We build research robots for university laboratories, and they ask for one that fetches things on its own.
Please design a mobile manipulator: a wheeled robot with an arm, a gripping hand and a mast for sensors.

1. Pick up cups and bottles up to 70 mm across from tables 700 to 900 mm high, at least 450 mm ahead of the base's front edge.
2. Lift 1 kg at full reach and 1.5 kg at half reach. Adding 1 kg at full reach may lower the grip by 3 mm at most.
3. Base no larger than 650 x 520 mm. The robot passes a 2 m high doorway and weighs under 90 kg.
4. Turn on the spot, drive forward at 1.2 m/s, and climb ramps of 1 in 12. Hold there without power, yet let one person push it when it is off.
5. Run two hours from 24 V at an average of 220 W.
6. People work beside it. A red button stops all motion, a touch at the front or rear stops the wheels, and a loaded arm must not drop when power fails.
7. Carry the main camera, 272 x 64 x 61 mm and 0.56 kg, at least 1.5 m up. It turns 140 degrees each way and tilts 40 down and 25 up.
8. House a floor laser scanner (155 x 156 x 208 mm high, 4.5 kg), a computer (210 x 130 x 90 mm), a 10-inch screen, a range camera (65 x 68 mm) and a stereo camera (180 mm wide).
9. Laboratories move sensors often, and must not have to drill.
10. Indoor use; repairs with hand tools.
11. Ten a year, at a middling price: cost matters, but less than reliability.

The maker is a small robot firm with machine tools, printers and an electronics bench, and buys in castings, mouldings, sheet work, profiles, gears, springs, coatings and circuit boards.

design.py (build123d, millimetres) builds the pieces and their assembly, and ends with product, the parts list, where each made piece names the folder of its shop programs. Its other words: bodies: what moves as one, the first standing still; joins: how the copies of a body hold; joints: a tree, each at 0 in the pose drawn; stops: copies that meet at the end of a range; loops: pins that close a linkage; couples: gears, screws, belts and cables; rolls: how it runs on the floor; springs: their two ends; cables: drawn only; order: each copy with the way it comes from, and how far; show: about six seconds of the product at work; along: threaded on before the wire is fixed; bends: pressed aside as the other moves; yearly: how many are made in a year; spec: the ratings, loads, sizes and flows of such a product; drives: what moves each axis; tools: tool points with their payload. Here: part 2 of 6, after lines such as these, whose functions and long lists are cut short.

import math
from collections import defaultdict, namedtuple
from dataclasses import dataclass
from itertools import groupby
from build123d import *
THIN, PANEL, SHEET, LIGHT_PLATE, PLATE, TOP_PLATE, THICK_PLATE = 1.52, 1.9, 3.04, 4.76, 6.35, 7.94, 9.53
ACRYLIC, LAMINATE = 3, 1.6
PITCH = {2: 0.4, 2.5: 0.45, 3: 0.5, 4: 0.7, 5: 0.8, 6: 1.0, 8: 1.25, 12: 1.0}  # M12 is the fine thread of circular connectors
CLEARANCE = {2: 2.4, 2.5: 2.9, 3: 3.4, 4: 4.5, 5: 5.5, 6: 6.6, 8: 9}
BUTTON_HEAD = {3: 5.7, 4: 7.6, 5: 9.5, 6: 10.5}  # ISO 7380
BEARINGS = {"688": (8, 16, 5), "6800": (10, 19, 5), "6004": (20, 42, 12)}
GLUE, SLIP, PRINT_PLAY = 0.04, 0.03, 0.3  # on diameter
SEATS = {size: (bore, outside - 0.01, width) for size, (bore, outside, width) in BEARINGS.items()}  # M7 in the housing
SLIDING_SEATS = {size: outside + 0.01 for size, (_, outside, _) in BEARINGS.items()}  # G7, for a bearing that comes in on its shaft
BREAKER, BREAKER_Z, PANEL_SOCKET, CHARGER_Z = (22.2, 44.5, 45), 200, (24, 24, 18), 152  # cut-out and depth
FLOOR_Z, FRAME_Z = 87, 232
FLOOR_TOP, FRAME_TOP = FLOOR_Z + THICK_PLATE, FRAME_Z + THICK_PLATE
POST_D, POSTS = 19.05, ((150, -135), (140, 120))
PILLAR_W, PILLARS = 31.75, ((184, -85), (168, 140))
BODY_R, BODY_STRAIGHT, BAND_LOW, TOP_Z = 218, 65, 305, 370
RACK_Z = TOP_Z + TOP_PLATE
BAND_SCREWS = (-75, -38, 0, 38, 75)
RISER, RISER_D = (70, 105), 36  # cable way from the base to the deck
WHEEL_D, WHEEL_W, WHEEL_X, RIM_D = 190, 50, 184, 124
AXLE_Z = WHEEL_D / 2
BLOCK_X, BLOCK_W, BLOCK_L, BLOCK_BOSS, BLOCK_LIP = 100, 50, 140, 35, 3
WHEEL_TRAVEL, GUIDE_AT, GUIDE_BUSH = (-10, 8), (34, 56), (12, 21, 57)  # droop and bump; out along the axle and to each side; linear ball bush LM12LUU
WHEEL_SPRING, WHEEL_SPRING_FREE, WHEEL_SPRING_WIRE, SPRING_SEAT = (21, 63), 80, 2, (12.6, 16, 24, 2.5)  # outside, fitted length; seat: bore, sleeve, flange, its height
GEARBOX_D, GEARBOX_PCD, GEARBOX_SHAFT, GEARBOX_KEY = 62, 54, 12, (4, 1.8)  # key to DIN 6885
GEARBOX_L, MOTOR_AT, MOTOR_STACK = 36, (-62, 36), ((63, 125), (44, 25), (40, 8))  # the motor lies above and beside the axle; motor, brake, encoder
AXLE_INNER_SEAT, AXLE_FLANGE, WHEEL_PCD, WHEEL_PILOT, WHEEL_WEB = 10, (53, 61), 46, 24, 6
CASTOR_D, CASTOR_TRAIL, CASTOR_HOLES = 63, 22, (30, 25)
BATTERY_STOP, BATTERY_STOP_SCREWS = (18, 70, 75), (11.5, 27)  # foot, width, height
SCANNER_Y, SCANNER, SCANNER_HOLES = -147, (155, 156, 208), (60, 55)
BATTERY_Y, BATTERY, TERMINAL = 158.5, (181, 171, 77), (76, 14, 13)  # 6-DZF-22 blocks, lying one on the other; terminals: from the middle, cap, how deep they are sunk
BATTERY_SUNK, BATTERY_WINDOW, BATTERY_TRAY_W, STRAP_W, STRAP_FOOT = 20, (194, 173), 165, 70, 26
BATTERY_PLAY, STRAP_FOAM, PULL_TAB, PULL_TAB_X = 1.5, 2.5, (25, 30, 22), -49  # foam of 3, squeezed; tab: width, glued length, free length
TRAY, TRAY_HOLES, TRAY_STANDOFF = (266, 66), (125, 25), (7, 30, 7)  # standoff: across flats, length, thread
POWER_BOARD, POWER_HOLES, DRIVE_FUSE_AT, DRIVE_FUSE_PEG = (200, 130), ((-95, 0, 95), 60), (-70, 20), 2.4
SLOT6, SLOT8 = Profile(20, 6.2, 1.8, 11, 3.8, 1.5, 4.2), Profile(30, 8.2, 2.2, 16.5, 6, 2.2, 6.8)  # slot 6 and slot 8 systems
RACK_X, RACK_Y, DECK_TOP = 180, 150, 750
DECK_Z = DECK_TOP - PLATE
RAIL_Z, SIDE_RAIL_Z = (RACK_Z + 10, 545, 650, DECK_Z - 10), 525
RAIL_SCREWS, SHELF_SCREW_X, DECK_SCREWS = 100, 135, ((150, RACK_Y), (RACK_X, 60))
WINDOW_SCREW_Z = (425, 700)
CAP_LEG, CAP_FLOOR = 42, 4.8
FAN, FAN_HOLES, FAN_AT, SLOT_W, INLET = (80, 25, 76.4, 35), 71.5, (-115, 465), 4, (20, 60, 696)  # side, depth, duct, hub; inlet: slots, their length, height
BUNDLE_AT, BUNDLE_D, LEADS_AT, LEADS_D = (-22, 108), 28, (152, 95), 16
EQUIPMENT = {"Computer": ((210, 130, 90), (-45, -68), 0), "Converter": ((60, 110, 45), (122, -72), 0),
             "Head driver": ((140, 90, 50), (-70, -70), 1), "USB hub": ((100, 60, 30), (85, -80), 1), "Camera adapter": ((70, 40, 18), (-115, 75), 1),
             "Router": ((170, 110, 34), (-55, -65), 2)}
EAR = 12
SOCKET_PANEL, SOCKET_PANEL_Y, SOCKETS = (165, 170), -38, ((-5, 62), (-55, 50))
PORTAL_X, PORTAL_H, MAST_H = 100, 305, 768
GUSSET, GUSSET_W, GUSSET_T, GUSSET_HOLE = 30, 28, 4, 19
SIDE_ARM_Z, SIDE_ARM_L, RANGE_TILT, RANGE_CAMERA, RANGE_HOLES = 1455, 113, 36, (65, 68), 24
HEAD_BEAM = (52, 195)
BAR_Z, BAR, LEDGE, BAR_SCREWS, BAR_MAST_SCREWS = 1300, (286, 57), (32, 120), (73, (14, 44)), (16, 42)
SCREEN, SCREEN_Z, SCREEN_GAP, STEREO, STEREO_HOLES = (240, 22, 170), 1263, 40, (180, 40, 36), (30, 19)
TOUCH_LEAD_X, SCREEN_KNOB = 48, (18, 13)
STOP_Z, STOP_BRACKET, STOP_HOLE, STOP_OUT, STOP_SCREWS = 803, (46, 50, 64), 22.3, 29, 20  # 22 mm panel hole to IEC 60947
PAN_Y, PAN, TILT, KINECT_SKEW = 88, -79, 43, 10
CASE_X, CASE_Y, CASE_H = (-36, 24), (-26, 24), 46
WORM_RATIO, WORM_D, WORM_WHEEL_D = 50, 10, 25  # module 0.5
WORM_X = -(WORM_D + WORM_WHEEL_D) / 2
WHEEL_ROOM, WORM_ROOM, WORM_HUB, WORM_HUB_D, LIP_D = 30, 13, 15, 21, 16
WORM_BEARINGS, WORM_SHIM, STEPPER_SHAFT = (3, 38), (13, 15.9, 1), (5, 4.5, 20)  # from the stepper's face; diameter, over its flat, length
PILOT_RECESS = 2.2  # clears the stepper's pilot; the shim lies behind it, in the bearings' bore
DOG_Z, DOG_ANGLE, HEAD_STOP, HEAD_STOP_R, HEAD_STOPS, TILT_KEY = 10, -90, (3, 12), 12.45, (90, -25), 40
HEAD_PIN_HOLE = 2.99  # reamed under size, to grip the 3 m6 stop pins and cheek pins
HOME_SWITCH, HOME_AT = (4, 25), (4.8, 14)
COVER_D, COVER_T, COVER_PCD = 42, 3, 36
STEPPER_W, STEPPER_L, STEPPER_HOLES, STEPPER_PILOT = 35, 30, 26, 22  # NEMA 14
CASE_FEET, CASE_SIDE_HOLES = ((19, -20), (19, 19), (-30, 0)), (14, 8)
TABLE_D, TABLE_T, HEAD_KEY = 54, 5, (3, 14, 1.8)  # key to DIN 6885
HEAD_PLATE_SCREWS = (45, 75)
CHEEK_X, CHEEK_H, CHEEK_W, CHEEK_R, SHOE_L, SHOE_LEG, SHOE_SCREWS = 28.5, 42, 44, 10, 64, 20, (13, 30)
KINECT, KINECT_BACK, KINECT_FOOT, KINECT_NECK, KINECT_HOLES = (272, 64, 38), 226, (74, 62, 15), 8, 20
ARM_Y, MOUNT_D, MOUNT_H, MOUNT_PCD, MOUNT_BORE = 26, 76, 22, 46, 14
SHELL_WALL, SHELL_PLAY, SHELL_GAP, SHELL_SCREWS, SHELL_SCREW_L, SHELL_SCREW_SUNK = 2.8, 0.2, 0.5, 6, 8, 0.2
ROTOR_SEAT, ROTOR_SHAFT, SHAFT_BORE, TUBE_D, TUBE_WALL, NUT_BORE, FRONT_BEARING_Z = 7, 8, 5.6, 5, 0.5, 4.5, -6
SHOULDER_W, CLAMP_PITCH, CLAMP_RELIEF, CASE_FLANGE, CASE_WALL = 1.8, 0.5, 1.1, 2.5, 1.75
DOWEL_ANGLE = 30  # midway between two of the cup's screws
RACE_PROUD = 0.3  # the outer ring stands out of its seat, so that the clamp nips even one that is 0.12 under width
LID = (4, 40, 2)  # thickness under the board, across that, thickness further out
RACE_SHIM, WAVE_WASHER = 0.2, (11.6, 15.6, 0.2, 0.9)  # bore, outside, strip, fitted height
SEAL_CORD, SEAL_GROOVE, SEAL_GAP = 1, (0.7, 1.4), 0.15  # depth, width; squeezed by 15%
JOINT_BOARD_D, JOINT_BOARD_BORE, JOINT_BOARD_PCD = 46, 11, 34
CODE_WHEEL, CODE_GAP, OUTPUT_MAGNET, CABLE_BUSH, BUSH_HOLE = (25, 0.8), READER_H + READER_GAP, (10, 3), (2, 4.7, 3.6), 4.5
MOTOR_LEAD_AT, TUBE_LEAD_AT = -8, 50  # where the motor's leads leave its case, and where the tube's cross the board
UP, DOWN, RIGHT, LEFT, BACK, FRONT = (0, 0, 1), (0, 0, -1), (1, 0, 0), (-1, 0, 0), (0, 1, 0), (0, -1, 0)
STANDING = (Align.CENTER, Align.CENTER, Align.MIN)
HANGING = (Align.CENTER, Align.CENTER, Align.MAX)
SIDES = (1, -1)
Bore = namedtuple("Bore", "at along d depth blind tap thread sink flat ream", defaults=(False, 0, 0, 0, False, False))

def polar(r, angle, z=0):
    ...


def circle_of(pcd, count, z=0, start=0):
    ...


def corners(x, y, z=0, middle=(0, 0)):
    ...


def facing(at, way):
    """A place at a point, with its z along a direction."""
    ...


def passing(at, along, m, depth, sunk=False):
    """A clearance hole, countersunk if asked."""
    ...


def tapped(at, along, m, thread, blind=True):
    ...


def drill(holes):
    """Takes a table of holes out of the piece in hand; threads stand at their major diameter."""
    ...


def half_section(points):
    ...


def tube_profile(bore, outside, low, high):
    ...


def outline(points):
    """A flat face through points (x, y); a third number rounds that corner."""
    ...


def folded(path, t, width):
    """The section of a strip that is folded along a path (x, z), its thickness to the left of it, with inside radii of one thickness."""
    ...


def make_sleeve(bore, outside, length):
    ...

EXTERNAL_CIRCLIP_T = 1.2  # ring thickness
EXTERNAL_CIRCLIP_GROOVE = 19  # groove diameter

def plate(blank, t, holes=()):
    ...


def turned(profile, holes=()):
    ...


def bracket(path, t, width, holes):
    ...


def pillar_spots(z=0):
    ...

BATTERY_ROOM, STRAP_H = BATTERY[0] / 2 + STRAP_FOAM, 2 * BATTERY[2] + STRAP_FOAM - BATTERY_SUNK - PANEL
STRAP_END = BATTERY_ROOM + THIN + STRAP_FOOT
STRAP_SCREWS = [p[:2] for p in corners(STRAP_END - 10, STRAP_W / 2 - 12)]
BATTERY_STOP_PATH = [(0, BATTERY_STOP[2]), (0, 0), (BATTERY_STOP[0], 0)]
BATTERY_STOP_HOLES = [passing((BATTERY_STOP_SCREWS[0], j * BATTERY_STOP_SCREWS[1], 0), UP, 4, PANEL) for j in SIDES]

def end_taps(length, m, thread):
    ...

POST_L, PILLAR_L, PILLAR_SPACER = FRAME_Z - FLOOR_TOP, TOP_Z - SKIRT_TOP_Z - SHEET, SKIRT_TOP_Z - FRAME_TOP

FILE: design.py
def make_chassis_post():
    with BuildPart() as post:
        Cylinder(POST_D / 2, POST_L, align=STANDING)
        drill(end_taps(POST_L, 6, 13))
    return post.part


def make_pillar():
    with BuildPart() as pillar:
        Box(PILLAR_W, PILLAR_W, PILLAR_L, align=STANDING)
        drill(end_taps(PILLAR_L, 6, 14))
    return pillar.part


def make_pillar_spacer():
    return make_sleeve(CLEARANCE[6], POST_D, PILLAR_SPACER)


def top_blank():
    with BuildSketch() as blank:
        SlotCenterToCenter(2 * BODY_STRAIGHT, 2 * (BODY_R - THIN), rotation=90)
        with Locations(RISER):
            Circle(RISER_D / 2, mode=Mode.SUBTRACT)
    return blank.sketch


def band_screws(r, z):
    """Place and outward direction of the screws round the front band."""
    return [((polar(r, a - 90)[0], polar(r, a - 90)[1] - BODY_STRAIGHT, z), polar(1, a - 90)) for a in BAND_SCREWS]


EAR_SCREWS = (4, 8), (3, 6), (3, 6)  # by level


def ear_spots(name):
    (length, width, _), (x, y), _ = EQUIPMENT[name]
    return [(x + i * (length + EAR) / 2, y) for i in SIDES] if length > width else [(x, y + i * (width + EAR) / 2) for i in SIDES]


def equipment_taps(level, t):
    return [tapped((*p, t), DOWN, EAR_SCREWS[level][0], t, False) for name, unit in EQUIPMENT.items() if unit[2] == level for p in ear_spots(name)]


def top_holes():
    feet = corners(RAIL_SCREWS, RACK_Y, TOP_PLATE) + corners(RACK_X, RAIL_SCREWS, TOP_PLATE)
    rim = [tapped((i * x, i * y, z), (-i * u, -i * v, 0), 3, 7.5) for i in SIDES for (x, y, z), (u, v, _) in band_screws(BODY_R - THIN, TOP_PLATE / 2)]
    return [passing(p, DOWN, 6, TOP_PLATE, True) for p in pillar_spots(TOP_PLATE)] + [tapped(p, DOWN, 5, TOP_PLATE, False) for p in feet] + equipment_taps(0, TOP_PLATE) + rim


def make_top_plate():
    return plate(top_blank(), TOP_PLATE, top_holes())


BAND_H, BAND_SCREW_Z, BAND_SEAM = RACK_Z + 1 - BAND_LOW, TOP_Z + TOP_PLATE / 2 - BAND_LOW, 0.5


def band_plan():
    with BuildSketch() as plan:
        SlotCenterToCenter(2 * BODY_STRAIGHT, 2 * BODY_R, rotation=90)
        SlotCenterToCenter(2 * BODY_STRAIGHT, 2 * (BODY_R - THIN), rotation=90, mode=Mode.SUBTRACT)
        with Locations((0, -BAND_SEAM)):
            Rectangle(3 * BODY_R, 2 * BODY_R, align=(Align.CENTER, Align.MIN), mode=Mode.SUBTRACT)
    return plan.sketch


def make_body_band():
    with BuildPart() as band:
        extrude(band_plan(), BAND_H, dir=UP)
        drill([passing(p, [-v for v in way], 3, 2 * THIN) for p, way in band_screws(BODY_R, BAND_SCREW_Z)])
    return band.part


# The drive unit's frame: x outward along the axle from the block's inner face.
BLOCK_STEP, BLOCK_WEB_D = FLOOR_TOP - WHEEL_TRAVEL[0] - AXLE_Z, 36  # at full droop the block's steps land on the floor plate
BLOCK_TOP, BUSH_SEAT = BLOCK_STEP + BLOCK_LIP + GUIDE_BUSH[2], GUIDE_BUSH[1] + SLIP
GEARBOX_SCREWS = [(BLOCK_W, y, z) for y, z, _ in circle_of(GEARBOX_PCD, 4, start=45)]
BLOCK_GUIDES = [(GUIDE_AT[0], j * GUIDE_AT[1], BLOCK_TOP) for j in SIDES]


def block_holes():
    return [Bore(p, LEFT, 9, 6, True, flat=True) for p in GEARBOX_SCREWS] + [passing(p, LEFT, 5, BLOCK_W) for p in GEARBOX_SCREWS]


def make_axle_block():
    """The bearing on the motor's side is pressed in; the one on the wheel's side slides in on the axle, up to the web between them."""
    (_, seat, width), slide = SEATS["6004"], SLIDING_SEATS["6004"]
    half = [(BLOCK_BOSS, -BLOCK_BOSS), (BLOCK_BOSS, BLOCK_STEP), (BLOCK_L / 2, BLOCK_STEP), (BLOCK_L / 2, BLOCK_TOP)]
    bore = [(0, 0), (seat / 2 + 0.5, 0), (seat / 2, 0.5), (seat / 2, AXLE_INNER_SEAT + width), (BLOCK_WEB_D / 2, AXLE_INNER_SEAT + width),
            (BLOCK_WEB_D / 2, BLOCK_W - width), (slide / 2, BLOCK_W - width), (slide / 2, BLOCK_W - 0.5), (slide / 2 + 0.5, BLOCK_W), (0, BLOCK_W)]
    with BuildPart() as block:
        extrude(Plane.YZ * outline(half + [(-y, z) for y, z in half[::-1]]), BLOCK_W, dir=RIGHT)
        revolve(Rot(0, 90, 0) * half_section(bore), Axis.X, mode=Mode.SUBTRACT)
        drill([Bore(p, DOWN, BUSH_SEAT, GUIDE_BUSH[2], True, sink=BUSH_SEAT + 0.8, flat=True) for p in BLOCK_GUIDES] + [Bore(p, DOWN, LIP_D, BLOCK_TOP - BLOCK_STEP) for p in BLOCK_GUIDES])
        drill(block_holes())
    return block.part


def make_guide_shaft():
    return turned([(0, 0), (GUIDE_BUSH[0] / 2 - 0.01, 0, 0.5), (GUIDE_BUSH[0] / 2 - 0.01, POST_L, 0.5), (0, POST_L)], end_taps(POST_L, 6, 13))


def make_guide_bush():
    bore, outside, length = GUIDE_BUSH
    return turned([(bore / 2 + 0.01, 0, 0.3), (outside / 2, 0, 0.5), (outside / 2, length, 0.5), (bore / 2 + 0.01, length, 0.3)])


SPRING_SEAT_L = SPRING_SEAT[3] + WHEEL_SPRING[1] - WHEEL_TRAVEL[1]


def make_spring_seat():
    """Covers the bush and guides the spring; its end is the stop at full bump."""
    bore, sleeve, flange, height = SPRING_SEAT
    return turned([(bore / 2, 0, 0.4), (flange / 2, 0), (flange / 2, height), (sleeve / 2, height), (sleeve / 2, SPRING_SEAT_L, 0.4), (bore / 2, SPRING_SEAT_L)])


def make_wheel_spring():
    return make_sleeve(WHEEL_SPRING[0] - 2 * WHEEL_SPRING_WIRE, *WHEEL_SPRING)


CIRCLIP = EXTERNAL_CIRCLIP_GROOVE, EXTERNAL_CIRCLIP_T, 1.3  # DIN 471 for 20: groove diameter, ring, groove width
AXLE_END, AXLE_FLANGE_D = 6, 68


def axle_profile():
    r, bore, (near, far) = BEARINGS["6004"][0] / 2, (GEARBOX_SHAFT + SLIP) / 2, AXLE_FLANGE
    groove = [(r, AXLE_INNER_SEAT - CIRCLIP[2]), (CIRCLIP[0] / 2, AXLE_INNER_SEAT - CIRCLIP[2]), (CIRCLIP[0] / 2, AXLE_INNER_SEAT), (r, AXLE_INNER_SEAT)]
    return [(bore, AXLE_END, 0.4), (r, AXLE_END, 0.5), *groove, (r, BLOCK_W), (13, BLOCK_W), (13, near), (AXLE_FLANGE_D / 2, near, 0.5), (AXLE_FLANGE_D / 2, far, 0.5),
            ((WHEEL_PILOT - SLIP) / 2, far), ((WHEEL_PILOT - SLIP) / 2, far + 4, 0.5), (bore, far + 4)]


def axle_holes():
    near, far = AXLE_FLANGE
    reach = [Bore(p, DOWN, 9.5, far - near) for p in circle_of(GEARBOX_PCD, 4, far, 45)]  # the gearbox's screws go in through these
    return reach + [tapped(p, DOWN, 6, far - near, False) for p in circle_of(WHEEL_PCD, 4, far)]


def make_axle():
    with BuildPart() as axle:
        revolve(half_section(axle_profile()), Axis.Z)
        Box(GEARBOX_SHAFT / 2 + GEARBOX_KEY[1], GEARBOX_KEY[0], 200, align=(Align.MIN, Align.CENTER, Align.CENTER), mode=Mode.SUBTRACT)
        drill(axle_holes())
    return axle.part


def gearbox_taps():
    return [tapped(p, DOWN, 5, 8) for p in circle_of(GEARBOX_PCD, 4, 0, 45)]


def make_gear_motor():
    pilot, shaft, z = BEARINGS["6004"][1] / 2 - 0.02, GEARBOX_SHAFT / 2 + 0.05, -GEARBOX_L
    with BuildPart() as motor:
        with BuildSketch():
            SlotCenterPoint((MOTOR_AT[0] / 2, MOTOR_AT[1] / 2), MOTOR_AT, GEARBOX_D)
        extrude(amount=z)
        for d, length in MOTOR_STACK:
            with Locations((*MOTOR_AT, z)):
                Cylinder(d / 2, length, align=HANGING)
            z -= length
        revolve(half_section([(0, 0), (pilot, 0), (pilot, 3, 0.4), (0, 3)]), Axis.Z)
        revolve(half_section([(0, 3), (shaft, 3), (shaft, -6), (12, -6), (12, -12), (0, -12)]), Axis.Z, mode=Mode.SUBTRACT)
        drill(gearbox_taps())
    return motor.part


def make_gear_motor_shaft():
    with BuildPart() as shaft:
        revolve(half_section([(0, -11.9), (11.9, -11.9), (11.9, -6.1), (GEARBOX_SHAFT / 2, -6.1), (GEARBOX_SHAFT / 2, 32, 0.5), (0, 32)]), Axis.Z)
        with Locations((0, 0, 19)):
            Box(GEARBOX_SHAFT / 2 + GEARBOX_KEY[1] - 0.2, GEARBOX_KEY[0] - 0.02, 22, align=(Align.MIN, Align.CENTER, Align.CENTER))
    return shaft.part


def make_wheel_rim():
    seat, out = AXLE_FLANGE[1], WHEEL_X - BLOCK_X + WHEEL_W / 2 - 2
    return turned([(WHEEL_PILOT / 2, seat), (RIM_D / 2, seat), (RIM_D / 2, out), (RIM_D / 2 - 4, out), (RIM_D / 2 - 8, seat + WHEEL_WEB), (WHEEL_PILOT / 2, seat + WHEEL_WEB)],
                  [passing(p, UP, 6, WHEEL_WEB) for p in circle_of(WHEEL_PCD, 4, seat)])


def make_tyre():
    middle = WHEEL_X - BLOCK_X
    with BuildPart() as tyre:
        revolve(Plane.XZ * outline([(RIM_D / 2, middle - WHEEL_W / 2), (WHEEL_D / 2, middle - WHEEL_W / 2, 16), (WHEEL_D / 2, middle + WHEEL_W / 2, 16), (RIM_D / 2, middle + WHEEL_W / 2)]), Axis.Z)
    return tyre.part


CASTOR_AXLE = (0, CASTOR_TRAIL, CASTOR_D / 2 - FLOOR_Z)


def make_castor_plate():
    with BuildPart() as top:
        with BuildSketch():
            RectangleRounded(2 * CASTOR_HOLES[0] + 17, 2 * CASTOR_HOLES[1] + 17, 6)
            with Locations(*corners(*CASTOR_HOLES)):
                Circle(CLEARANCE[6] / 2, mode=Mode.SUBTRACT)
        extrude(amount=-2.5)
        revolve(half_section([(0, -2.5), (15, -2.5), (15, -6), (5, -6), (5, -11.2), (9, -11.2), (9, -13.5), (0, -13.5)]), Axis.Z)
    return top.part


def make_castor_fork():
    _, y, z = CASTOR_AXLE
    with BuildPart() as fork:
        revolve(half_section(tube_profile(10.2, 32, -11.1, -6.1)), Axis.Z)
        for i in SIDES:
            extrude(Plane.YZ.offset(i * 13) * outline([(-12, -6.1), (10, -6.1), (y + 10, z + 4, 6), (y + 6, z - 9, 5), (y - 9, z - 7, 5)]), 2.5, dir=(i, 0, 0))
        with Locations(CASTOR_AXLE):
            Cylinder(4, 35, rotation=(0, 90, 0))
    return fork.part


def make_castor_wheel():
    with BuildPart() as wheel:
        revolve(Plane.XZ * outline([(4.05, -12.8), (9, -12.8), (9, -11), (CASTOR_D / 2, -11, 5), (CASTOR_D / 2, 11, 5), (9, 11), (9, 12.8), (4.05, 12.8)]), Axis.Z)
    return wheel.part


def scanner_taps():
    return [tapped(p, UP, 6, 9) for p in corners(*SCANNER_HOLES)]


def make_laser_scanner():
    w, d, h = SCANNER
    with BuildPart() as scanner:
        Box(w, d, h - 62, align=STANDING)
        with Locations((0, d / 4, 0)):
            Box(w, d / 2, h, align=STANDING)
        fillet(scanner.edges().filter_by(Axis.Z), 4)
        revolve(half_section([(0, h - 63), (58, h - 63), (72, h - 6), (72, h - 1), (0, h - 1)]), Axis.Z)
        drill(scanner_taps())
    return scanner.part


def make_battery():
    """Its terminals face the rear. They are sunk in pockets and capped, so that no metal reaches them whichever way it goes in."""
    (w, d, h), (x, cap, sunk) = BATTERY, TERMINAL
    with BuildPart() as battery:
        Box(w, d, h, align=STANDING)
        fillet(battery.edges().filter_by(Axis.Y), 4)
        with Locations(*[facing((i * x, d / 2, h / 2), BACK) for i in SIDES]):
            Box(cap + 8, cap + 8, sunk, align=HANGING, mode=Mode.SUBTRACT)
            with Locations((0, 0, -2)):
                Cylinder(cap / 2, sunk - 2, align=HANGING)
    return battery.part


STRAP_PATH = [(-STRAP_END, 0), (-BATTERY_ROOM, 0), (-BATTERY_ROOM, STRAP_H), (BATTERY_ROOM, STRAP_H), (BATTERY_ROOM, 0), (STRAP_END, 0)]
BATTERY_TRAY_PATH = [(i * x, z) for i in SIDES[::-1] for x, z in [(BATTERY_ROOM + PANEL, -BATTERY_SUNK - PANEL), (BATTERY_ROOM + PANEL, 0), (STRAP_END, 0)][::i]]
STRAP_HOLES = [passing((x, y, 0), UP, 6, PANEL) for x, y in STRAP_SCREWS]


def make_battery_tray():
    return bracket(BATTERY_TRAY_PATH, PANEL, BATTERY_TRAY_W, STRAP_HOLES)


def make_battery_strap():
    return bracket(STRAP_PATH, THIN, STRAP_W, STRAP_HOLES)


def make_battery_foam():
    """Lines the strap's roof and walls from edge to edge, and presses the batteries with about 80 N from above and 50 N from each side."""
    x, side, low, top = BATTERY_ROOM, BATTERY[0] / 2, 20, STRAP_H - STRAP_FOAM
    roof = [(x, low), (x, STRAP_H, THIN), (-x, STRAP_H, THIN), (-x, low)]
    with BuildPart() as foam:
        extrude(Plane.XZ * outline(roof + [(-side, low), (-side, top), (side, top), (side, low)]), STRAP_W / 2, both=True)
    return foam.part


def make_pull_tab():
    width, glued, free = PULL_TAB
    return bracket([(-glued, 0), (0, 0), (0, free)], 0.8, width, ())


def make_battery_stop():
    return bracket(BATTERY_STOP_PATH, PANEL, BATTERY_STOP[1], BATTERY_STOP_HOLES)


POWER_SCREWS = [(x, j * POWER_HOLES[1]) for x in POWER_HOLES[0] for j in SIDES]
TRAY_TAPS = [tapped((*p, SHEET), DOWN, 3, SHEET, False) for p in POWER_SCREWS]


def tray_blank():
    with BuildSketch() as blank:
        RectangleRounded(*TRAY, 5)
        RectangleRounded(*POWER_BOARD, 3)
        with Locations(*corners(*TRAY_HOLES)):
            Circle(CLEARANCE[4] / 2, mode=Mode.SUBTRACT)
    return blank.sketch


def standoff_taps():
    return [tapped((0, 0, TRAY_STANDOFF[1]), DOWN, 4, 10)]


def make_standoff():
    flats, length, stud = TRAY_STANDOFF
    with BuildPart() as standoff:
        with BuildSketch():
            RegularPolygon(flats / 2, 6, major_radius=False)
        extrude(amount=length)
        Cylinder(2, stud, align=HANGING)
        drill(standoff_taps())
    return standoff.part


def make_board_tray():
    return plate(tray_blank(), SHEET, TRAY_TAPS)


def make_base_board():
    with BuildPart() as board:
        with BuildSketch():
            Rectangle(*POWER_BOARD)
            with Locations(*POWER_SCREWS):
                Circle(3.2 / 2, mode=Mode.SUBTRACT)
            with Locations(DRIVE_FUSE_AT):
                Circle(DRIVE_FUSE_PEG / 2, mode=Mode.SUBTRACT)
        extrude(amount=LAMINATE)
    return board.part


# ================================================================ rack
def slotted_outline(p):
    """The outline of a four-slot profile."""
    half, under, lean = p.w / 2, p.w / 2 - p.lip, p.rib / math.sqrt(2)
    flank = [(half, half - 1), (half, p.mouth / 2), (under, p.mouth / 2), (under, p.cavity / 2), (p.cavity / 2 + lean, p.cavity / 2), (p.floor, p.floor - lean)]
    side = [(x, -y) for x, y in flank] + flank[::-1]
    return [(x * c - y * s, x * s + y * c) for c, s in ((1, 0), (0, 1), (-1, 0), (0, -1)) for x, y in side]


def slotted(p, length, holes=()):
    with BuildPart() as bar:
        with BuildSketch():
            add(outline(slotted_outline(p)))
            Circle(p.core / 2, mode=Mode.SUBTRACT)
        extrude(amount=length)
        drill(holes)
    return bar.part


def cross_holes(spots):
    """Counterbored M5 holes across a rack profile: (outward direction, z)."""
    half = SLOT6.w / 2
    seats = [((half * way[0], half * way[1], z), [-v for v in way]) for way, z in spots]
    return [Bore(*s, 9, half - SLOT6.floor, True, flat=True) for s in seats] + [passing(*s, 5, SLOT6.w) for s in seats]


def core_tap(z, way, m, thread):
    return tapped((0, 0, z), way, m, thread, False)


RACK_POST_L, LONG_RAIL_L, SIDE_RAIL_L = DECK_Z - RACK_Z, 2 * RACK_X - SLOT6.w, 2 * RACK_Y - SLOT6.w


def rack_post_holes(hand):
    return cross_holes([(RIGHT, z - RACK_Z) for z in RAIL_Z] + [((0, hand, 0), SIDE_RAIL_Z - RACK_Z)]) + [core_tap(RACK_POST_L, DOWN, 5, SLOT6.w / 2 - 1)]


def rail_holes(length):
    return cross_holes([(BACK, length / 2 + i * RAIL_SCREWS) for i in SIDES]) + [core_tap(0, UP, 5, 13), core_tap(length, DOWN, 5, 13)]


def make_rack_post_a():
    return slotted(SLOT6, RACK_POST_L, rack_post_holes(1))


def make_rack_post_b():
    return slotted(SLOT6, RACK_POST_L, rack_post_holes(-1))


def make_long_rail():
    return slotted(SLOT6, LONG_RAIL_L, rail_holes(LONG_RAIL_L))


def make_side_rail():
    return slotted(SLOT6, SIDE_RAIL_L, rail_holes(SIDE_RAIL_L))


def shelf_blank():
    with BuildSketch() as blank:
        RectangleRounded(LONG_RAIL_L - 6, 2 * RACK_Y + SLOT6.w - 2, 3)
        with Locations(*corners(SHELF_SCREW_X, RACK_Y)):
            Circle(CLEARANCE[4] / 2, mode=Mode.SUBTRACT)
        for at, d in ((RISER, RISER_D), (BUNDLE_AT, RISER_D), (LEADS_AT, LEADS_D + 4)):
            with Locations(at):
                Circle(d / 2, mode=Mode.SUBTRACT)
    return blank.sketch


def make_lower_shelf():
    return plate(shelf_blank(), SHEET, equipment_taps(1, SHEET))


def make_upper_shelf():
    return plate(shelf_blank(), SHEET, equipment_taps(2, SHEET))


def ear_holes(name):
    x, y = EQUIPMENT[name][1]
    return [(u - x, v - y) for u, v in ear_spots(name)]


def make_equipment(name):
    """A cased unit with a mounting ear at each end and vents in its front."""
    length, width, height = EQUIPMENT[name][0]
    with BuildPart() as unit:
        Box(length, width, height, align=STANDING)
        fillet(unit.edges().filter_by(Axis.Z), 4)
        with BuildSketch():
            Rectangle(*((length + 2 * EAR, 30) if length > width else (30, width + 2 * EAR)))
            with Locations(*ear_holes(name)):
                Circle(CLEARANCE[EAR_SCREWS[EQUIPMENT[name][2]][0]] / 2, mode=Mode.SUBTRACT)
        extrude(amount=3)
        with BuildSketch(Plane.XZ.offset(width / 2)):
            with Locations((0, height * 0.6)):
                with GridLocations(10, 1, length // 16, 1):
                    Rectangle(3, height * 0.4)
        extrude(amount=-2, mode=Mode.SUBTRACT)
    return unit.part


SOCKET_PATH = [(-9, 0), (11, 0), (11, SOCKET_PANEL[1])]
SOCKET_SCREWS = [passing((-1, j * 60, 0), UP, 4, PANEL) for j in SIDES]
SOCKET_W, SOCKET_PANEL_AT = PANEL_SOCKET[0], (1 - RACK_X, SOCKET_PANEL_Y, SIDE_RAIL_Z + SLOT6.w / 2)
SOCKET_SPOTS = [Vector(SOCKET_PANEL_AT) + (SOCKET_PATH[1][0] - PANEL, y, z) for y, z in SOCKETS]


def make_socket_panel():
    with BuildPart() as panel:
        extrude(folded(SOCKET_PATH, PANEL, SOCKET_PANEL[0]), SOCKET_PANEL[0], dir=FRONT)
        drill(SOCKET_SCREWS)
        with Locations(*[(SOCKET_PATH[1][0], y, z) for y, z in SOCKETS]):
            Box(10, SOCKET_W, SOCKET_W, mode=Mode.SUBTRACT)
    return panel.part


RACK_OUT = (RACK_X + SLOT6.w / 2, RACK_Y + SLOT6.w / 2)


def window_blank(half, post, openings=()):
    """Seen from outside, with y the height over the floor."""
    with BuildSketch() as blank:
        with Locations((0, (RACK_Z + 1.5 + DECK_Z - 0.5) / 2)):
            RectangleRounded(2 * half, RACK_POST_L - 2, 1)
        with Locations(*[(i * post, z) for i in SIDES for z in WINDOW_SCREW_Z]):
            Circle(5.5 / 2, mode=Mode.SUBTRACT)
        for at, w, h in openings:
            with Locations(at):
                Circle(w / 2, mode=Mode.SUBTRACT) if w == h else SlotOverall(h, w, rotation=90, mode=Mode.SUBTRACT)
    return blank.sketch


LONG_PANE, SHORT_PANE = (RACK_OUT[0] + ACRYLIC, RACK_X), (RACK_OUT[1] - 0.5, RACK_Y)
FAN_SCREWS = corners(FAN_HOLES / 2, FAN_HOLES / 2)
# The fan draws 30 m3/h in at the side cover and out at the rear, which keeps 90 W within 9 K of the room
FAN_GRILLE = [((x - FAN_AT[0], FAN_AT[1]), SLOT_W, round(math.sqrt(FAN[2] ** 2 - 4 * x**2))) for x in range(-8 * SLOT_W, 9 * SLOT_W, 2 * SLOT_W)]
FAN_GRILLE += [((x - FAN_AT[0], z + FAN_AT[1]), CLEARANCE[4], CLEARANCE[4]) for x, z, _ in FAN_SCREWS]
AIR_INLET = [(((k - (INLET[0] - 1) / 2) * 3 * SLOT_W, INLET[2]), SLOT_W, INLET[1]) for k in range(INLET[0])]
PLUG_HOLES = [((-p.Y, p.Z), SOCKET_W + 2, SOCKET_W + 2) for p in SOCKET_SPOTS]


def make_front_window():
    return plate(window_blank(*LONG_PANE), ACRYLIC)


def make_rear_cover():
    return plate(window_blank(*LONG_PANE, FAN_GRILLE), ACRYLIC)


def make_side_window():
    return plate(window_blank(*SHORT_PANE, PLUG_HOLES), ACRYLIC)


def make_side_cover():
    return plate(window_blank(*SHORT_PANE, AIR_INLET), ACRYLIC)


def make_fan():
    side, depth, duct, hub = FAN
    with BuildPart() as fan:
        with BuildSketch():
            RectangleRounded(side, side, 4)
            Circle(duct / 2, mode=Mode.SUBTRACT)
            with Locations(*FAN_SCREWS):
                Circle(4.3 / 2, mode=Mode.SUBTRACT)
        extrude(amount=-depth)
        Cylinder(hub / 2, depth - 1, align=HANGING)
        for angle in (45, -45):
            Box(side, 3, 3, rotation=(0, 0, angle), align=HANGING)  # struts
        with Locations((0, 0, -14)):
            with PolarLocations(26, 7):
                Box(20, 20, 1, rotation=(40, 0, 0))
    return fan.part


CAP_W = SLOT6.w + ACRYLIC
DECK_GUSSETS = [(x + i * (SLOT8.w / 2 + GUSSET_HOLE), RACK_Y) for x in (-PORTAL_X, 0, PORTAL_X) for i in SIDES]
DECK_FIXINGS = [p[:2] for x, y in DECK_SCREWS for p in corners(x, y)]


def deck_blank():
    x, y = (v + ACRYLIC for v in RACK_OUT)
    with BuildSketch() as blank:
        Rectangle(2 * x, 2 * y)
        with Locations(*corners(x, y)):
            Rectangle(2 * CAP_W + 0.6, 2 * CAP_W + 0.6, mode=Mode.SUBTRACT)
        for at, d in ((BUNDLE_AT, BUNDLE_D + 4), (LEADS_AT, LEADS_D + 4), ((0, ARM_Y), MOUNT_BORE)):
            with Locations(at):
                Circle(d / 2, mode=Mode.SUBTRACT)
        with Locations(*[(u, ARM_Y + v) for u, v, _ in circle_of(MOUNT_PCD, 4, start=45)]):
            Circle(CLEARANCE[6] / 2, mode=Mode.SUBTRACT)
    return blank.sketch


DECK_HOLES = [passing((*p, PLATE), DOWN, 4, PLATE, True) for p in DECK_FIXINGS] + [tapped((*p, PLATE), DOWN, 6, PLATE, False) for p in DECK_GUSSETS]


def make_deck():
    return plate(deck_blank(), PLATE, DECK_HOLES)


def make_corner_cap():
    out = CAP_W - SLOT6.w / 2
    with BuildPart() as cap:
        extrude(outline([(out, out, 3), (out - CAP_W, out), (out - CAP_W, out - CAP_W), (out, out - CAP_W)]), PLATE, dir=UP)
        extrude(Pos(0, 0, PLATE) * outline([(out, out, 3), (out - CAP_LEG, out), (out - CAP_LEG, out - 7), (out - CAP_W, out - CAP_W), (out - 7, out - CAP_LEG), (out, out - CAP_LEG)]), 2, dir=UP)
        seat = (0, 0, CAP_FLOOR)
        drill([passing(seat, DOWN, 5, CAP_FLOOR), Bore(seat, UP, BUTTON_HEAD[5] + 0.7, PLATE)])
    return cap.part


def make_grommet(bore, t=PLATE):
    r = bore / 2
    return turned([(r, -t), (r + 2.15, -t, 0.5), (r + 2.15, 0), (r + 5, 0), (r + 5, 2, 1), (r, 2, 1)])


# ================================================================ mast and head
HALF_BEAM_L, HEAD_BEAM_L = PORTAL_X, HEAD_BEAM[1] - HEAD_BEAM[0]
SIDE_ARM_HOLES = [core_tap(SIDE_ARM_L, DOWN, 8, 16)]


def make_mast():
    return slotted(SLOT8, MAST_H)


def make_portal_post():
    return slotted(SLOT8, PORTAL_H)


def make_portal_beam():
    return slotted(SLOT8, HALF_BEAM_L)


def make_head_beam():
    return slotted(SLOT8, HEAD_BEAM_L)


def make_side_arm():
    return slotted(SLOT8, SIDE_ARM_L, SIDE_ARM_HOLES)


def make_end_cap():
    with BuildPart() as cap:
        with BuildSketch():
            RectangleRounded(SLOT8.w, SLOT8.w, 2)
        extrude(amount=3)
        Cylinder(SLOT8.core / 2 + 0.04, 8, align=HANGING)  # its ribs stand 0.3 proud and are crushed in the core
    return cap.part


def make_gusset():
    """A quarter-round corner bracket; its legs lie along x and z."""
    with BuildPart() as gusset:
        with BuildSketch(Plane.XZ):
            Circle(GUSSET)
            Rectangle(GUSSET, GUSSET, align=Align.MIN, mode=Mode.INTERSECT)
        extrude(amount=GUSSET_W / 2, both=True)
        with Locations((GUSSET_T, 0, GUSSET_T)):
            Box(GUSSET, GUSSET_W - 6, GUSSET, align=(Align.MIN, Align.CENTER, Align.MIN), mode=Mode.SUBTRACT)
        drill([passing((GUSSET_HOLE, 0, 0), UP, 6, GUSSET_T), passing((0, 0, GUSSET_HOLE), RIGHT, 6, GUSSET_T)])
    return gusset.part


RANGE_PLATE_HOLES = [passing((0, 0, PLATE), DOWN, 8, PLATE, True)]


def range_plate_blank():
    with BuildSketch() as blank:
        RectangleRounded(2 * RANGE_HOLES + 14, 36, 5)
        with Locations((RANGE_HOLES, 0), (-RANGE_HOLES, 0)):
            Circle(5 / 2, mode=Mode.SUBTRACT)
    return blank.sketch


def make_range_camera_plate():
    return plate(range_plate_blank(), PLATE, RANGE_PLATE_HOLES)


def range_camera_taps():
    return [tapped((-RANGE_CAMERA[0] / 2, j * RANGE_HOLES, 0), RIGHT, 4, 7) for j in SIDES]

def make_range_camera():
    """It looks along -y: a lens with a ring of emitters behind the front pane, and cooling fins above and below."""
    w, d = RANGE_CAMERA
    with BuildPart() as camera:
        Box(w, d, w)
        fillet(camera.edges().filter_by(Axis.Y), 3)
        with Locations((0, 0, w / 2), (0, 0, -w / 2)):
            with GridLocations(w / 2 - 3, 7, 2, 9):  # either side of a rib
                Box(w / 2 - 9, 4, 6, mode=Mode.SUBTRACT)
        with BuildSketch(Plane.XZ.offset(d / 2)):
            Circle(15)
            with PolarLocations(23, 12):
                Circle(2.5)
        extrude(amount=-2, mode=Mode.SUBTRACT)
        drill(range_camera_taps())
    return camera.part


def make_range_camera_back():
    w, d = RANGE_CAMERA
    with BuildPart() as back:
        with BuildSketch(Plane.XZ.offset(-d / 2)):
            RectangleRounded(w, w, 3)
        extrude(amount=-9)
        with BuildSketch(Plane.XZ.offset(-d / 2)):
            with Locations((-14, -8), (4, -8)):
                Circle(5)
        extrude(amount=-17)
    return back.part


def bar_blank():
    """Its top edge lies on y = 0."""
    with BuildSketch() as blank:
        RectangleRounded(*BAR, 1, align=(Align.CENTER, Align.MAX))
        with Locations(*[(i * BAR_SCREWS[0], -z) for i in SIDES for z in BAR_SCREWS[1]]):
            Circle(CLEARANCE[4] / 2, mode=Mode.SUBTRACT)
        with Locations(*[(0, -z) for z in BAR_MAST_SCREWS]):
            Circle(CLEARANCE[6] / 2, mode=Mode.SUBTRACT)
    return blank.sketch


def make_sensor_bar():
    return plate(bar_blank(), SHEET)


# The ledge's section: x toward the front from the bar's face, z down from its top.
LEDGE_PATH = [(LEDGE[0], 0), (0, 0), (0, -BAR[1])]
LEDGE_HOLES = [passing((STEREO_HOLES[1], j * STEREO_HOLES[0], 0), DOWN, 4, PANEL) for j in SIDES] + [passing((0, 0, -z), RIGHT, 6, PANEL) for z in BAR_MAST_SCREWS]


def make_camera_ledge():
    return bracket(LEDGE_PATH, PANEL, LEDGE[1], LEDGE_HOLES)


def stereo_taps():
    return [tapped((i * STEREO_HOLES[0], 0, 0), UP, 4, 7) for i in SIDES]


def make_stereo_camera():
    w, d, h = STEREO
    with BuildPart() as camera:
        extrude(Plane.YZ * outline([(-d / 2 - 6, 0, 4), (d / 2 - 4, 0, 2), (d / 2 - 4, h, 6), (-d / 2 + 8, h, 8), (-d / 2 - 6, h * 0.5, 6)]), w / 2, both=True)
        with BuildSketch(Plane.XZ.offset(d / 2 + 6)):
            with Locations((-45, 10), (15, 10), (45, 10)):
                Circle(5)
        extrude(amount=-2, mode=Mode.SUBTRACT)
        drill(stereo_taps())
    return camera.part


def screen_taps():
    return [tapped((i * BAR_SCREWS[0], 0, BAR_Z - z - SCREEN_Z), BACK, 4, 8) for i in SIDES for z in BAR_SCREWS[1]]


def make_screen():
    w, t, h = SCREEN
    with BuildPart() as screen:
        with BuildSketch(Plane.XZ):
            RectangleRounded(w, h, 6)
        extrude(amount=-t)
        with Locations((0, t, 0)):
            Box(w - 26, 3, h - 30, mode=Mode.SUBTRACT)  # the display faces the rear
        with Locations(facing((-w / 2, t / 2, 0), LEFT)):
            Cylinder(SCREEN_KNOB[0] / 2, SCREEN_KNOB[1], align=STANDING)
        fillet(screen.edges().sort_by(Axis.X)[0], 3)
        drill(screen_taps())
    return screen.part


# The bracket's section: x along the post's face, z out from it; its width stands upright.
STOP_PATH = [(-12, 0), (STOP_BRACKET[0] - 12, 0), (STOP_BRACKET[0] - 12, STOP_BRACKET[1])]
STOP_DROP = 10
STOP_HOLES = [Bore((STOP_PATH[1][0], STOP_DROP, STOP_OUT), LEFT, STOP_HOLE, SHEET)] + [passing((0, j * STOP_SCREWS, 0), UP, 6, SHEET) for j in SIDES]


def make_stop_bracket():
    return bracket(STOP_PATH, SHEET, STOP_BRACKET[2], STOP_HOLES)


def head_plate_blank():
    with BuildSketch() as blank:
        add(outline([(CASE_X[0], CASE_Y[0], 2), (CASE_X[1] + 2, CASE_Y[0], 2), (CASE_X[1] + 2, CASE_Y[1] + 8, 2), (15, 45, 2), (15, HEAD_PLATE_SCREWS[1] + 12, 2),
                     (-15, HEAD_PLATE_SCREWS[1] + 12, 2), (CASE_X[0], 55, 2)]))
        Circle(COVER_D / 2 + 0.5, mode=Mode.SUBTRACT)
        with Locations(*[(0, y) for y in HEAD_PLATE_SCREWS]):
            Circle(CLEARANCE[6] / 2, mode=Mode.SUBTRACT)
    return blank.sketch


HEAD_PLATE_HOLES = [passing((*p, 0), UP, 3, LIGHT_PLATE, True) for p in CASE_FEET]


def make_head_plate():
    return plate(head_plate_blank(), LIGHT_PLATE, HEAD_PLATE_HOLES)


# The worm stage's frame: the wheel turns about z, the worm lies along y, the cover is below.
STEPPER_SCREWS = [(WORM_X + u, CASE_Y[1], v) for u, v, _ in corners(STEPPER_HOLES / 2, STEPPER_HOLES / 2)]
WORM_DEPTH, WORM_SEAT = WORM_BEARINGS[1] + BEARINGS["688"][2], SLIDING_SEATS["688"]


def worm_case_holes():
    low = -CASE_H / 2
    holes = [Bore(polar(HEAD_STOP_R, a, -low), DOWN, HEAD_PIN_HOLE, -low - WORM_HUB, ream=True) for a in HEAD_STOPS]
    holes += [Bore((HOME_AT[0], CASE_Y[1], DOG_Z), FRONT, HOME_SWITCH[0] + 0.1, 11.5)]
    holes += [tapped(p, FRONT, 3, 6) for p in STEPPER_SCREWS] + [tapped(p, UP, 3, 6) for p in circle_of(COVER_PCD, 4, low, 45) + [(*p, low) for p in CASE_FEET]]
    return holes + [tapped((CASE_X[0], y, z), RIGHT, 3, 6) for y, z, _ in corners(*CASE_SIDE_HOLES)]


def make_worm_case():
    _, seat, width = SEATS["6800"]
    room = [(0, -CASE_H / 2), (WHEEL_ROOM / 2 + 0.4, -CASE_H / 2), (WHEEL_ROOM / 2, 0.4 - CASE_H / 2), (WHEEL_ROOM / 2, WORM_HUB), (seat / 2, WORM_HUB),
            (seat / 2, WORM_HUB + width), (LIP_D / 2, WORM_HUB + width), (LIP_D / 2, CASE_H / 2), (0, CASE_H / 2)]
    with BuildPart() as case:
        with Locations((sum(CASE_X) / 2, sum(CASE_Y) / 2)):
            Box(CASE_X[1] - CASE_X[0], CASE_Y[1] - CASE_Y[0], CASE_H)
        revolve(half_section(room), Axis.Z, mode=Mode.SUBTRACT)
        mouth = (WORM_X, CASE_Y[1], 0)
        drill([Bore(mouth, FRONT, STEPPER_PILOT + 0.5, PILOT_RECESS, True, flat=True), Bore(mouth, FRONT, WORM_SEAT, WORM_DEPTH, True, flat=True),
               Bore(mouth, FRONT, WORM_ROOM, WORM_DEPTH + 0.5, True), *worm_case_holes()])
    return case.part


def cover_profile():
    _, seat, width = SEATS["6800"]
    low, spigot = -CASE_H / 2, (WHEEL_ROOM - SLIP) / 2
    return [(LIP_D / 2, low - COVER_T), (COVER_D / 2, low - COVER_T, 0.5), (COVER_D / 2, low), (spigot, low), (spigot, -WORM_HUB, 0.4),
            (seat / 2, -WORM_HUB, 0.3), (seat / 2, -WORM_HUB - width), (LIP_D / 2, -WORM_HUB - width)]


COVER_HOLES = [passing(p, UP, 3, COVER_T) for p in circle_of(COVER_PCD, 4, -CASE_H / 2 - COVER_T, 45)]


def make_worm_cover():
    return turned(cover_profile(), COVER_HOLES)


HEAD_SHAFT, TABLE_Z = BEARINGS["6800"][0], CASE_H / 2 + 1
SPINDLE_END = -WORM_HUB - BEARINGS["6800"][2]
SPINDLE_HOLES = [passing((u, v, TABLE_Z), UP, 3, TABLE_T, True) for v, u, _ in corners(*CASE_SIDE_HOLES)] + [tapped((0, 0, SPINDLE_END), UP, 4, 8)]
TILT_SHAFT_HALF, CENTRE_HOLE = CHEEK_X + PLATE, 2.2
TILT_SHAFT_HOLES = [Bore(polar(HEAD_SHAFT / 2, 90 - TILT_KEY, i * (CHEEK_X + PLATE / 2)), polar(-1, 90 - TILT_KEY), 3, HEAD_SHAFT, ream=True) for i in SIDES]


def spindle_profile():
    r = HEAD_SHAFT / 2
    return [(0, SPINDLE_END), (r, SPINDLE_END, 0.4), (r, -SPINDLE_END), (r + 1.4, -SPINDLE_END), (r + 1.4, TABLE_Z), (TABLE_D / 2, TABLE_Z, 0.4), (TABLE_D / 2, TABLE_Z + TABLE_T, 0.4), (0, TABLE_Z + TABLE_T)]


def tilt_shaft_profile():
    return [(0, -TILT_SHAFT_HALF), (HEAD_SHAFT / 2, -TILT_SHAFT_HALF, 0.4), (HEAD_SHAFT / 2, TILT_SHAFT_HALF, 0.4), (0, TILT_SHAFT_HALF)]


def keyed_shaft(profile, holes):
    with BuildPart() as shaft:
        revolve(half_section(profile), Axis.Z)
        with BuildSketch(Plane.YZ.offset(HEAD_SHAFT / 2 - HEAD_KEY[2])):
            SlotOverall(HEAD_KEY[1], HEAD_KEY[0], rotation=90)
        extrude(amount=HEAD_KEY[0], mode=Mode.SUBTRACT)
        drill(holes)
    return shaft.part


def make_pan_spindle():
    return keyed_shaft(spindle_profile(), SPINDLE_HOLES)


def make_tilt_shaft():
    centre = [(CENTRE_HOLE * math.tan(math.radians(30)), TILT_SHAFT_HALF), (0, TILT_SHAFT_HALF - CENTRE_HOLE)]
    return keyed_shaft(tilt_shaft_profile()[:-1] + centre, TILT_SHAFT_HOLES)


def make_head_key():
    with BuildPart() as key:
        with BuildSketch(Plane.YZ.offset(HEAD_SHAFT / 2 - HEAD_KEY[2])):
            SlotOverall(HEAD_KEY[1] - 0.1, HEAD_KEY[0], rotation=90)
        extrude(amount=HEAD_KEY[0])
    return key.part


DOG_TAPS = [tapped(polar(WORM_HUB_D / 2, DOG_ANGLE, DOG_Z), polar(-1, DOG_ANGLE), 3, (WORM_HUB_D - HEAD_SHAFT) / 2 + 0.4, False)]


def make_worm_wheel():
    bore, rim = (HEAD_SHAFT + SLIP) / 2, WORM_WHEEL_D / 2 - 0.05
    half = [(bore, WORM_HUB), (6.4, WORM_HUB), (6.4, WORM_HUB - 1), (WORM_HUB_D / 2, WORM_HUB - 1), (WORM_HUB_D / 2, 4), (rim, 4, 0.5)]
    with BuildPart() as wheel:
        revolve(half_section(half + [(p[0], -p[1], *p[2:]) for p in half[::-1]]), Axis.Z)
        Box(HEAD_SHAFT / 2 + 1.3, HEAD_KEY[0] + 0.02, 2 * WORM_HUB, align=(Align.MIN, Align.CENTER, Align.CENTER), mode=Mode.SUBTRACT)
        drill(DOG_TAPS)
    return wheel.part


def d_section(play=0):
    d, flat, _ = STEPPER_SHAFT
    with BuildSketch() as section:
        Circle((d + play) / 2)
        with Locations((flat - (d - play) / 2, 0)):
            Rectangle(d, d, align=(Align.MIN, Align.CENTER), mode=Mode.SUBTRACT)
    return section.sketch


def make_worm():
    """Along z from the stepper's face. Its own two bearings take the thrust, and the stepper's shaft slides in its bore."""
    (near, far), (journal, _, width), r = WORM_BEARINGS, BEARINGS["688"], WORM_D / 2 - 0.05
    end = (journal - SLIP) / 2
    with BuildPart() as worm:
        revolve(half_section([(0, near), (journal / 2, near, 0.3), (journal / 2, near + width), (r, near + width), (r, far), (end, far), (end, far + width, 0.5), (0, far + width)]), Axis.Z)
        extrude(d_section(SLIP), STEPPER_SHAFT[2] + 1, mode=Mode.SUBTRACT)
    return worm.part


def make_stepper_shaft():
    with BuildPart() as shaft:
        revolve(half_section([(0, -21.9), (8.9, -21.9), (8.9, -6.1), (STEPPER_SHAFT[0] / 2, -6.1), (STEPPER_SHAFT[0] / 2, 2), (0, 2)]), Axis.Z)
        extrude(d_section(), STEPPER_SHAFT[2])
    return shaft.part


def make_stepper():
    with BuildPart() as motor:
        Box(STEPPER_W, STEPPER_W, STEPPER_L, align=HANGING)
        chamfer(motor.edges().filter_by(Axis.Z), 2)
        Cylinder(STEPPER_PILOT / 2, 2, align=STANDING)
        drill([Bore((0, 0, 2), DOWN, 5.1, 24), Bore((0, 0, -6), DOWN, 18, 16)] + [passing(p, DOWN, 3, STEPPER_L) for p in corners(STEPPER_HOLES / 2, STEPPER_HOLES / 2)])
    return motor.part


def cheek_blank():
    with BuildSketch() as blank:
        with BuildLine():
            Polyline((CHEEK_R, 0), (CHEEK_W / 2, CHEEK_H - SHOE_LEG), (CHEEK_W / 2, CHEEK_H - PANEL), (-CHEEK_W / 2, CHEEK_H - PANEL), (-CHEEK_W / 2, CHEEK_H - SHOE_LEG), (-CHEEK_R, 0))
            ThreePointArc((-CHEEK_R, 0), (0, -CHEEK_R), (CHEEK_R, 0))
        make_face()
    return blank.sketch


CHEEK_HOLES = [Bore((0, -CHEEK_R, PLATE / 2), BACK, HEAD_PIN_HOLE, 2 * CHEEK_R, True, ream=True), Bore((0, 0, PLATE), DOWN, HEAD_SHAFT + SLIP, PLATE, ream=True)]
CHEEK_HOLES += [tapped((i * SHOE_SCREWS[0], SHOE_SCREWS[1], PLATE), DOWN, 3, PLATE, False) for i in SIDES]


def make_tilt_cheek():
    return plate(cheek_blank(), PLATE, CHEEK_HOLES)


SHOE_PATH = [(-TILT_SHAFT_HALF, CHEEK_H - SHOE_LEG), (-TILT_SHAFT_HALF, CHEEK_H), (TILT_SHAFT_HALF, CHEEK_H), (TILT_SHAFT_HALF, CHEEK_H - SHOE_LEG)]
SHOE_HOLES = [passing((i * TILT_SHAFT_HALF, j * SHOE_SCREWS[0], SHOE_SCREWS[1]), (i, 0, 0), 3, PANEL) for i in SIDES for j in SIDES]
SHOE_HOLES += [passing(polar(i * KINECT_HOLES, KINECT_SKEW, CHEEK_H), UP, 4, PANEL) for i in SIDES]


def make_camera_shoe():
    return bracket(SHOE_PATH, PANEL, SHOE_L, SHOE_HOLES)


def kinect_taps():
    return [tapped((i * KINECT_HOLES, 0, 0), UP, 4, 8) for i in SIDES]


def make_rgbd_camera():
    (w, d, h), (foot_w, foot_d, foot_h) = KINECT, KINECT_FOOT
    low = foot_h + KINECT_NECK
    with BuildPart() as camera:
        extrude(Pos(0, 0, low) * outline([(-w / 2, -d / 2, 5), (w / 2, -d / 2, 5), (KINECT_BACK / 2, d / 2, 8), (-KINECT_BACK / 2, d / 2, 8)]), h, dir=UP)
        fillet(camera.edges().group_by(Axis.Z)[-1] + camera.edges().group_by(Axis.Z)[0], 3)
        with BuildSketch(Plane.XZ.offset(d / 2)):  # projector, colour camera, infrared camera
            with Locations(*[(x, low + h / 2) for x in (-62, -13, 13)]):
                Circle(8)
        extrude(amount=-2.5, mode=Mode.SUBTRACT)
        with BuildSketch(Plane.XZ.offset(d / 2 - 9)):  # the front bezel's seam
            with Locations((0, low + h / 2)):
                Rectangle(w, h + 2)
                RectangleRounded(w - 9, h - 1.6, 2.2, mode=Mode.SUBTRACT)
        extrude(amount=-1, mode=Mode.SUBTRACT)
        with Locations(*[(i * x, 0, low) for i in SIDES for x in range(60, 110, 8)]):  # microphone vents
            Box(3, 36, 3, mode=Mode.SUBTRACT)
        loft([outline([(*p[:2], 5) for p in corners(foot_w / 2, foot_d / 2)[:2] + corners(foot_w / 2, foot_d / 2)[:1:-1]]),
              Pos(0, 0, foot_h) * outline([(*p[:2], 5) for p in corners(foot_w / 2 - 7, foot_d / 2 - 7)[:2] + corners(foot_w / 2 - 7, foot_d / 2 - 7)[:1:-1]])], ruled=True)
        with Locations((0, 0, foot_h)):
            Cylinder(13, KINECT_NECK, align=STANDING)
        drill(kinect_taps())
    return camera.part


# ================================================================ joint drums
def radial(r, z):
    """Place and inward direction of a row of radial screws."""
    return [(p, polar(-1, 360 * k / SHELL_SCREWS)) for k, p in enumerate(circle_of(2 * r, SHELL_SCREWS, z))]


def housing_profile(d):
    race, thread, ledge = d.bearing[1] / 2, d.thread / 2, d.pitch_d / 2 + 0.7
    mouth = d.race_low + RACE_PROUD
    relief = [(thread + 0.2, mouth), (thread + 0.2, d.race_low - CLAMP_RELIEF), (thread, d.race_low - CLAMP_RELIEF)]
    return [(thread, d.bottom), (d.r, d.bottom, 0.4), (d.r, d.top, 0.5), (d.pilot / 2, d.top, 0.3), (d.pilot / 2, 3), (d.spline[0] / 2, 3, 0.3), (d.spline[0] / 2, 0),
            (ledge, 0), (ledge, -d.ledge), (race - SHOULDER_W, -d.ledge), (race - SHOULDER_W, d.race_top), (race, d.race_top), (race, mouth), *relief]


def housing_holes(d):
    _, _, pcd, count, m, _ = d.spline
    holes = [tapped(p, DOWN, m, d.ledge, False) for p in circle_of(pcd, count)] + [tapped(p, DOWN, 2.5, 6.5) for p in circle_of(d.case_pcd, 3, d.top, 30)]
    return holes + [tapped(p, way, 3, d.r - d.pilot / 2 + 0.2, False) for p, way in radial(d.r, d.middle + d.screw_h[0])]


def make_housing(d):
    return turned(housing_profile(d), housing_holes(d))


def clamp_profile(d):
    bore, face = d.collar + SEAL_GAP, d.bearing[1] / 2 - SHOULDER_W
    return [(bore, d.bottom, 0.4), (d.thread / 2, d.bottom), (d.thread / 2, d.race_low, 0.3), (face, d.race_low), (face, d.race_low - 0.5), (bore, d.race_low - 0.5)]


def clamp_holes(d):
    return [Bore(p, UP, 1.6, 1.8, True) for p in circle_of(d.thread - 3.8, 2, d.bottom)]  # for a pin spanner


def make_bearing_clamp(d):
    return turned(clamp_profile(d), clamp_holes(d))


def cup_screws(d, z):
    return circle_of(d.cup[4], 6, z)


def cup_dowels(d, z):
    return circle_of(d.dowels[0], 2, z, DOWEL_ANGLE)


def cup_holes(d, z, depth):
    """The reducer's own pattern. Its screws hold 70 N m (large) and 18 N m (small) by friction, and two dowels bar any slip.
    These are slotted spring pins, which give the 0.04 by which the holes of flange, hub and flexspline may differ."""
    return [passing(p, UP, d.cup[5], depth) for p in cup_screws(d, z)] + [Bore(p, UP, d.dowels[1], depth, ream=True) for p in cup_dowels(d, z)]


def hub_profile(d):
    seat, top = d.bearing[0] / 2, d.race_top + 2
    return [(d.cup[3] / 2, d.hub_low), (seat, d.hub_low, 0.4), (seat, d.race_top), (seat + SHOULDER_W, d.race_top), (seat + SHOULDER_W, top, 0.3),
            (seat - 2.5, top, 0.3), (seat - 2.5, -d.cup[0]), (d.cup[3] / 2, -d.cup[0])]


def hub_holes(d):
    return cup_holes(d, d.hub_low, d.floor)


def make_output_hub(d):
    return turned(hub_profile(d), hub_holes(d))


def flange_profile(d):
    bore, rim, top = (d.bearing[0] + SLIP) / 2, d.bottom - 0.5, d.race_low - RACE_SHIM
    low, high, root = d.seal_z - SEAL_GROOVE[1] / 2, d.seal_z + SEAL_GROOVE[1] / 2, d.collar - SEAL_GROOVE[0]
    return [(BUSH_HOLE / 2, d.web_low), (d.recess[0] / 2, d.web_low), (d.recess[0] / 2, d.face, 0.3), (d.r, d.face, 0.5), (d.r, rim, 0.3), (d.collar, rim),
            (d.collar, low), (root, low), (root, high), (d.collar, high), (d.collar, top), (bore, top, 0.3), (bore, d.hub_low), (BUSH_HOLE / 2, d.hub_low)]


def flange_holes(d):
    thread = SHELL_SCREW_L + 1.1 - (d.shell - d.od) / 2
    return cup_holes(d, d.web_low, d.web) + [tapped(p, way, 3, thread) for p, way in radial(d.r, d.middle - d.screw_h[1])]


def make_output_flange(d):
    return turned(flange_profile(d), flange_holes(d))


def nut_profile(d):
    """The cup nut clamps the flexspline's boss and centres it in the hub. The rotor's front bearing slides in it, and the cable tube stands on its shoulder."""
    _, seat, width = BEARINGS["688"]
    way, bore, spigot = NUT_BORE / 2, (TUBE_D + SLIP) / 2, (d.cup[3] - SLIP) / 2
    neck, slide, floor, top = seat / 2 + 2, (seat + SLIP) / 2, FRONT_BEARING_Z - WAVE_WASHER[3], FRONT_BEARING_Z + width
    boss = [(d.cup[1] / 2, d.nut_low, 0.4), (d.cup[1] / 2, floor, 0.4), (neck, floor)] if d.cup[1] / 2 > neck else [(neck, d.nut_low, 0.4)]
    return [(way, d.hub_low + 0.3), (spigot, d.hub_low + 0.3, 0.3), (spigot, d.nut_low), *boss, (neck, top, 0.3), (slide, top, 0.3),
            (slide, floor), (bore, floor, 0.3), (bore, d.nut_low), (way, d.nut_low)]


def nut_holes(d):
    m, length = d.cup[5:]
    ends = [Bore(p, UP, d.dowels[1] + 0.2, 3, True) for p in cup_dowels(d, d.nut_low)]
    return [tapped(p, UP, m, round(d.web_low + length - d.nut_low + 1.5 * PITCH[m], 1)) for p in cup_screws(d, d.nut_low)] + ends


def make_cup_nut(d):
    return turned(nut_profile(d), nut_holes(d))


def rotor_shaft_profile(d):
    r, bore, seat, top = ROTOR_SHAFT / 2, SHAFT_BORE / 2, (d.rotor[1] - GLUE) / 2, d.board_z - CODE_GAP
    return [(bore, FRONT_BEARING_Z), (r, FRONT_BEARING_Z, 0.3), (r, d.hub[1]), (seat + 1, d.hub[1]), (seat + 1, d.rotor_z), (seat, d.rotor_z), (seat, d.rotor_z + ROTOR_SEAT, 0.4),
            (5.2, d.rotor_z + ROTOR_SEAT), (5.2, d.ceiling), (r, d.ceiling), (r, top, 0.3), (bore, top)]


def make_rotor_shaft(d):
    return turned(rotor_shaft_profile(d))


def motor_case_profile(d):
    """The case slides over the rotor's rear bearing, which the wave washer or the rotor shim keeps at its lip."""
    seat, width = SLIDING_SEATS["688"], BEARINGS["688"][2]
    bore, spigot, low, stack_top, lip = (d.stator[0] + GLUE) / 2, (d.pilot - SLIP) / 2, d.top - 2, d.stack_z + d.stack, d.ceiling + width
    return [(bore, low, 0.3), (spigot, low, 0.3), (spigot, d.top), (d.r - 0.5, d.top), (d.r - 0.5, d.top + CASE_FLANGE, 0.3), (bore + CASE_WALL, d.top + CASE_FLANGE),
            (bore + CASE_WALL, d.ceiling + LID[2], 0.8), (LID[1] / 2, d.ceiling + LID[2]), (LID[1] / 2, d.lid, 0.3), (seat / 2 + 2, d.lid), (seat / 2 + 2, lip + 0.7, 0.3),
            (6.8, lip + 0.7), (6.8, lip), (seat / 2, lip), (seat / 2, d.ceiling, 0.3), (bore - 1, d.ceiling), (bore - 1, stack_top), (bore, stack_top)]


def motor_case_holes(d):
    holes = [passing(p, DOWN, 2.5, CASE_FLANGE) for p in circle_of(d.case_pcd, 3, d.top + CASE_FLANGE, 30)]
    return holes + [tapped(p, DOWN, 2, LID[0], False) for p in circle_of(JOINT_BOARD_PCD, 3, d.lid, 90)] + [Bore(polar(d.lead_r, MOTOR_LEAD_AT, d.lid), DOWN, BUSH_HOLE, LID[0])]
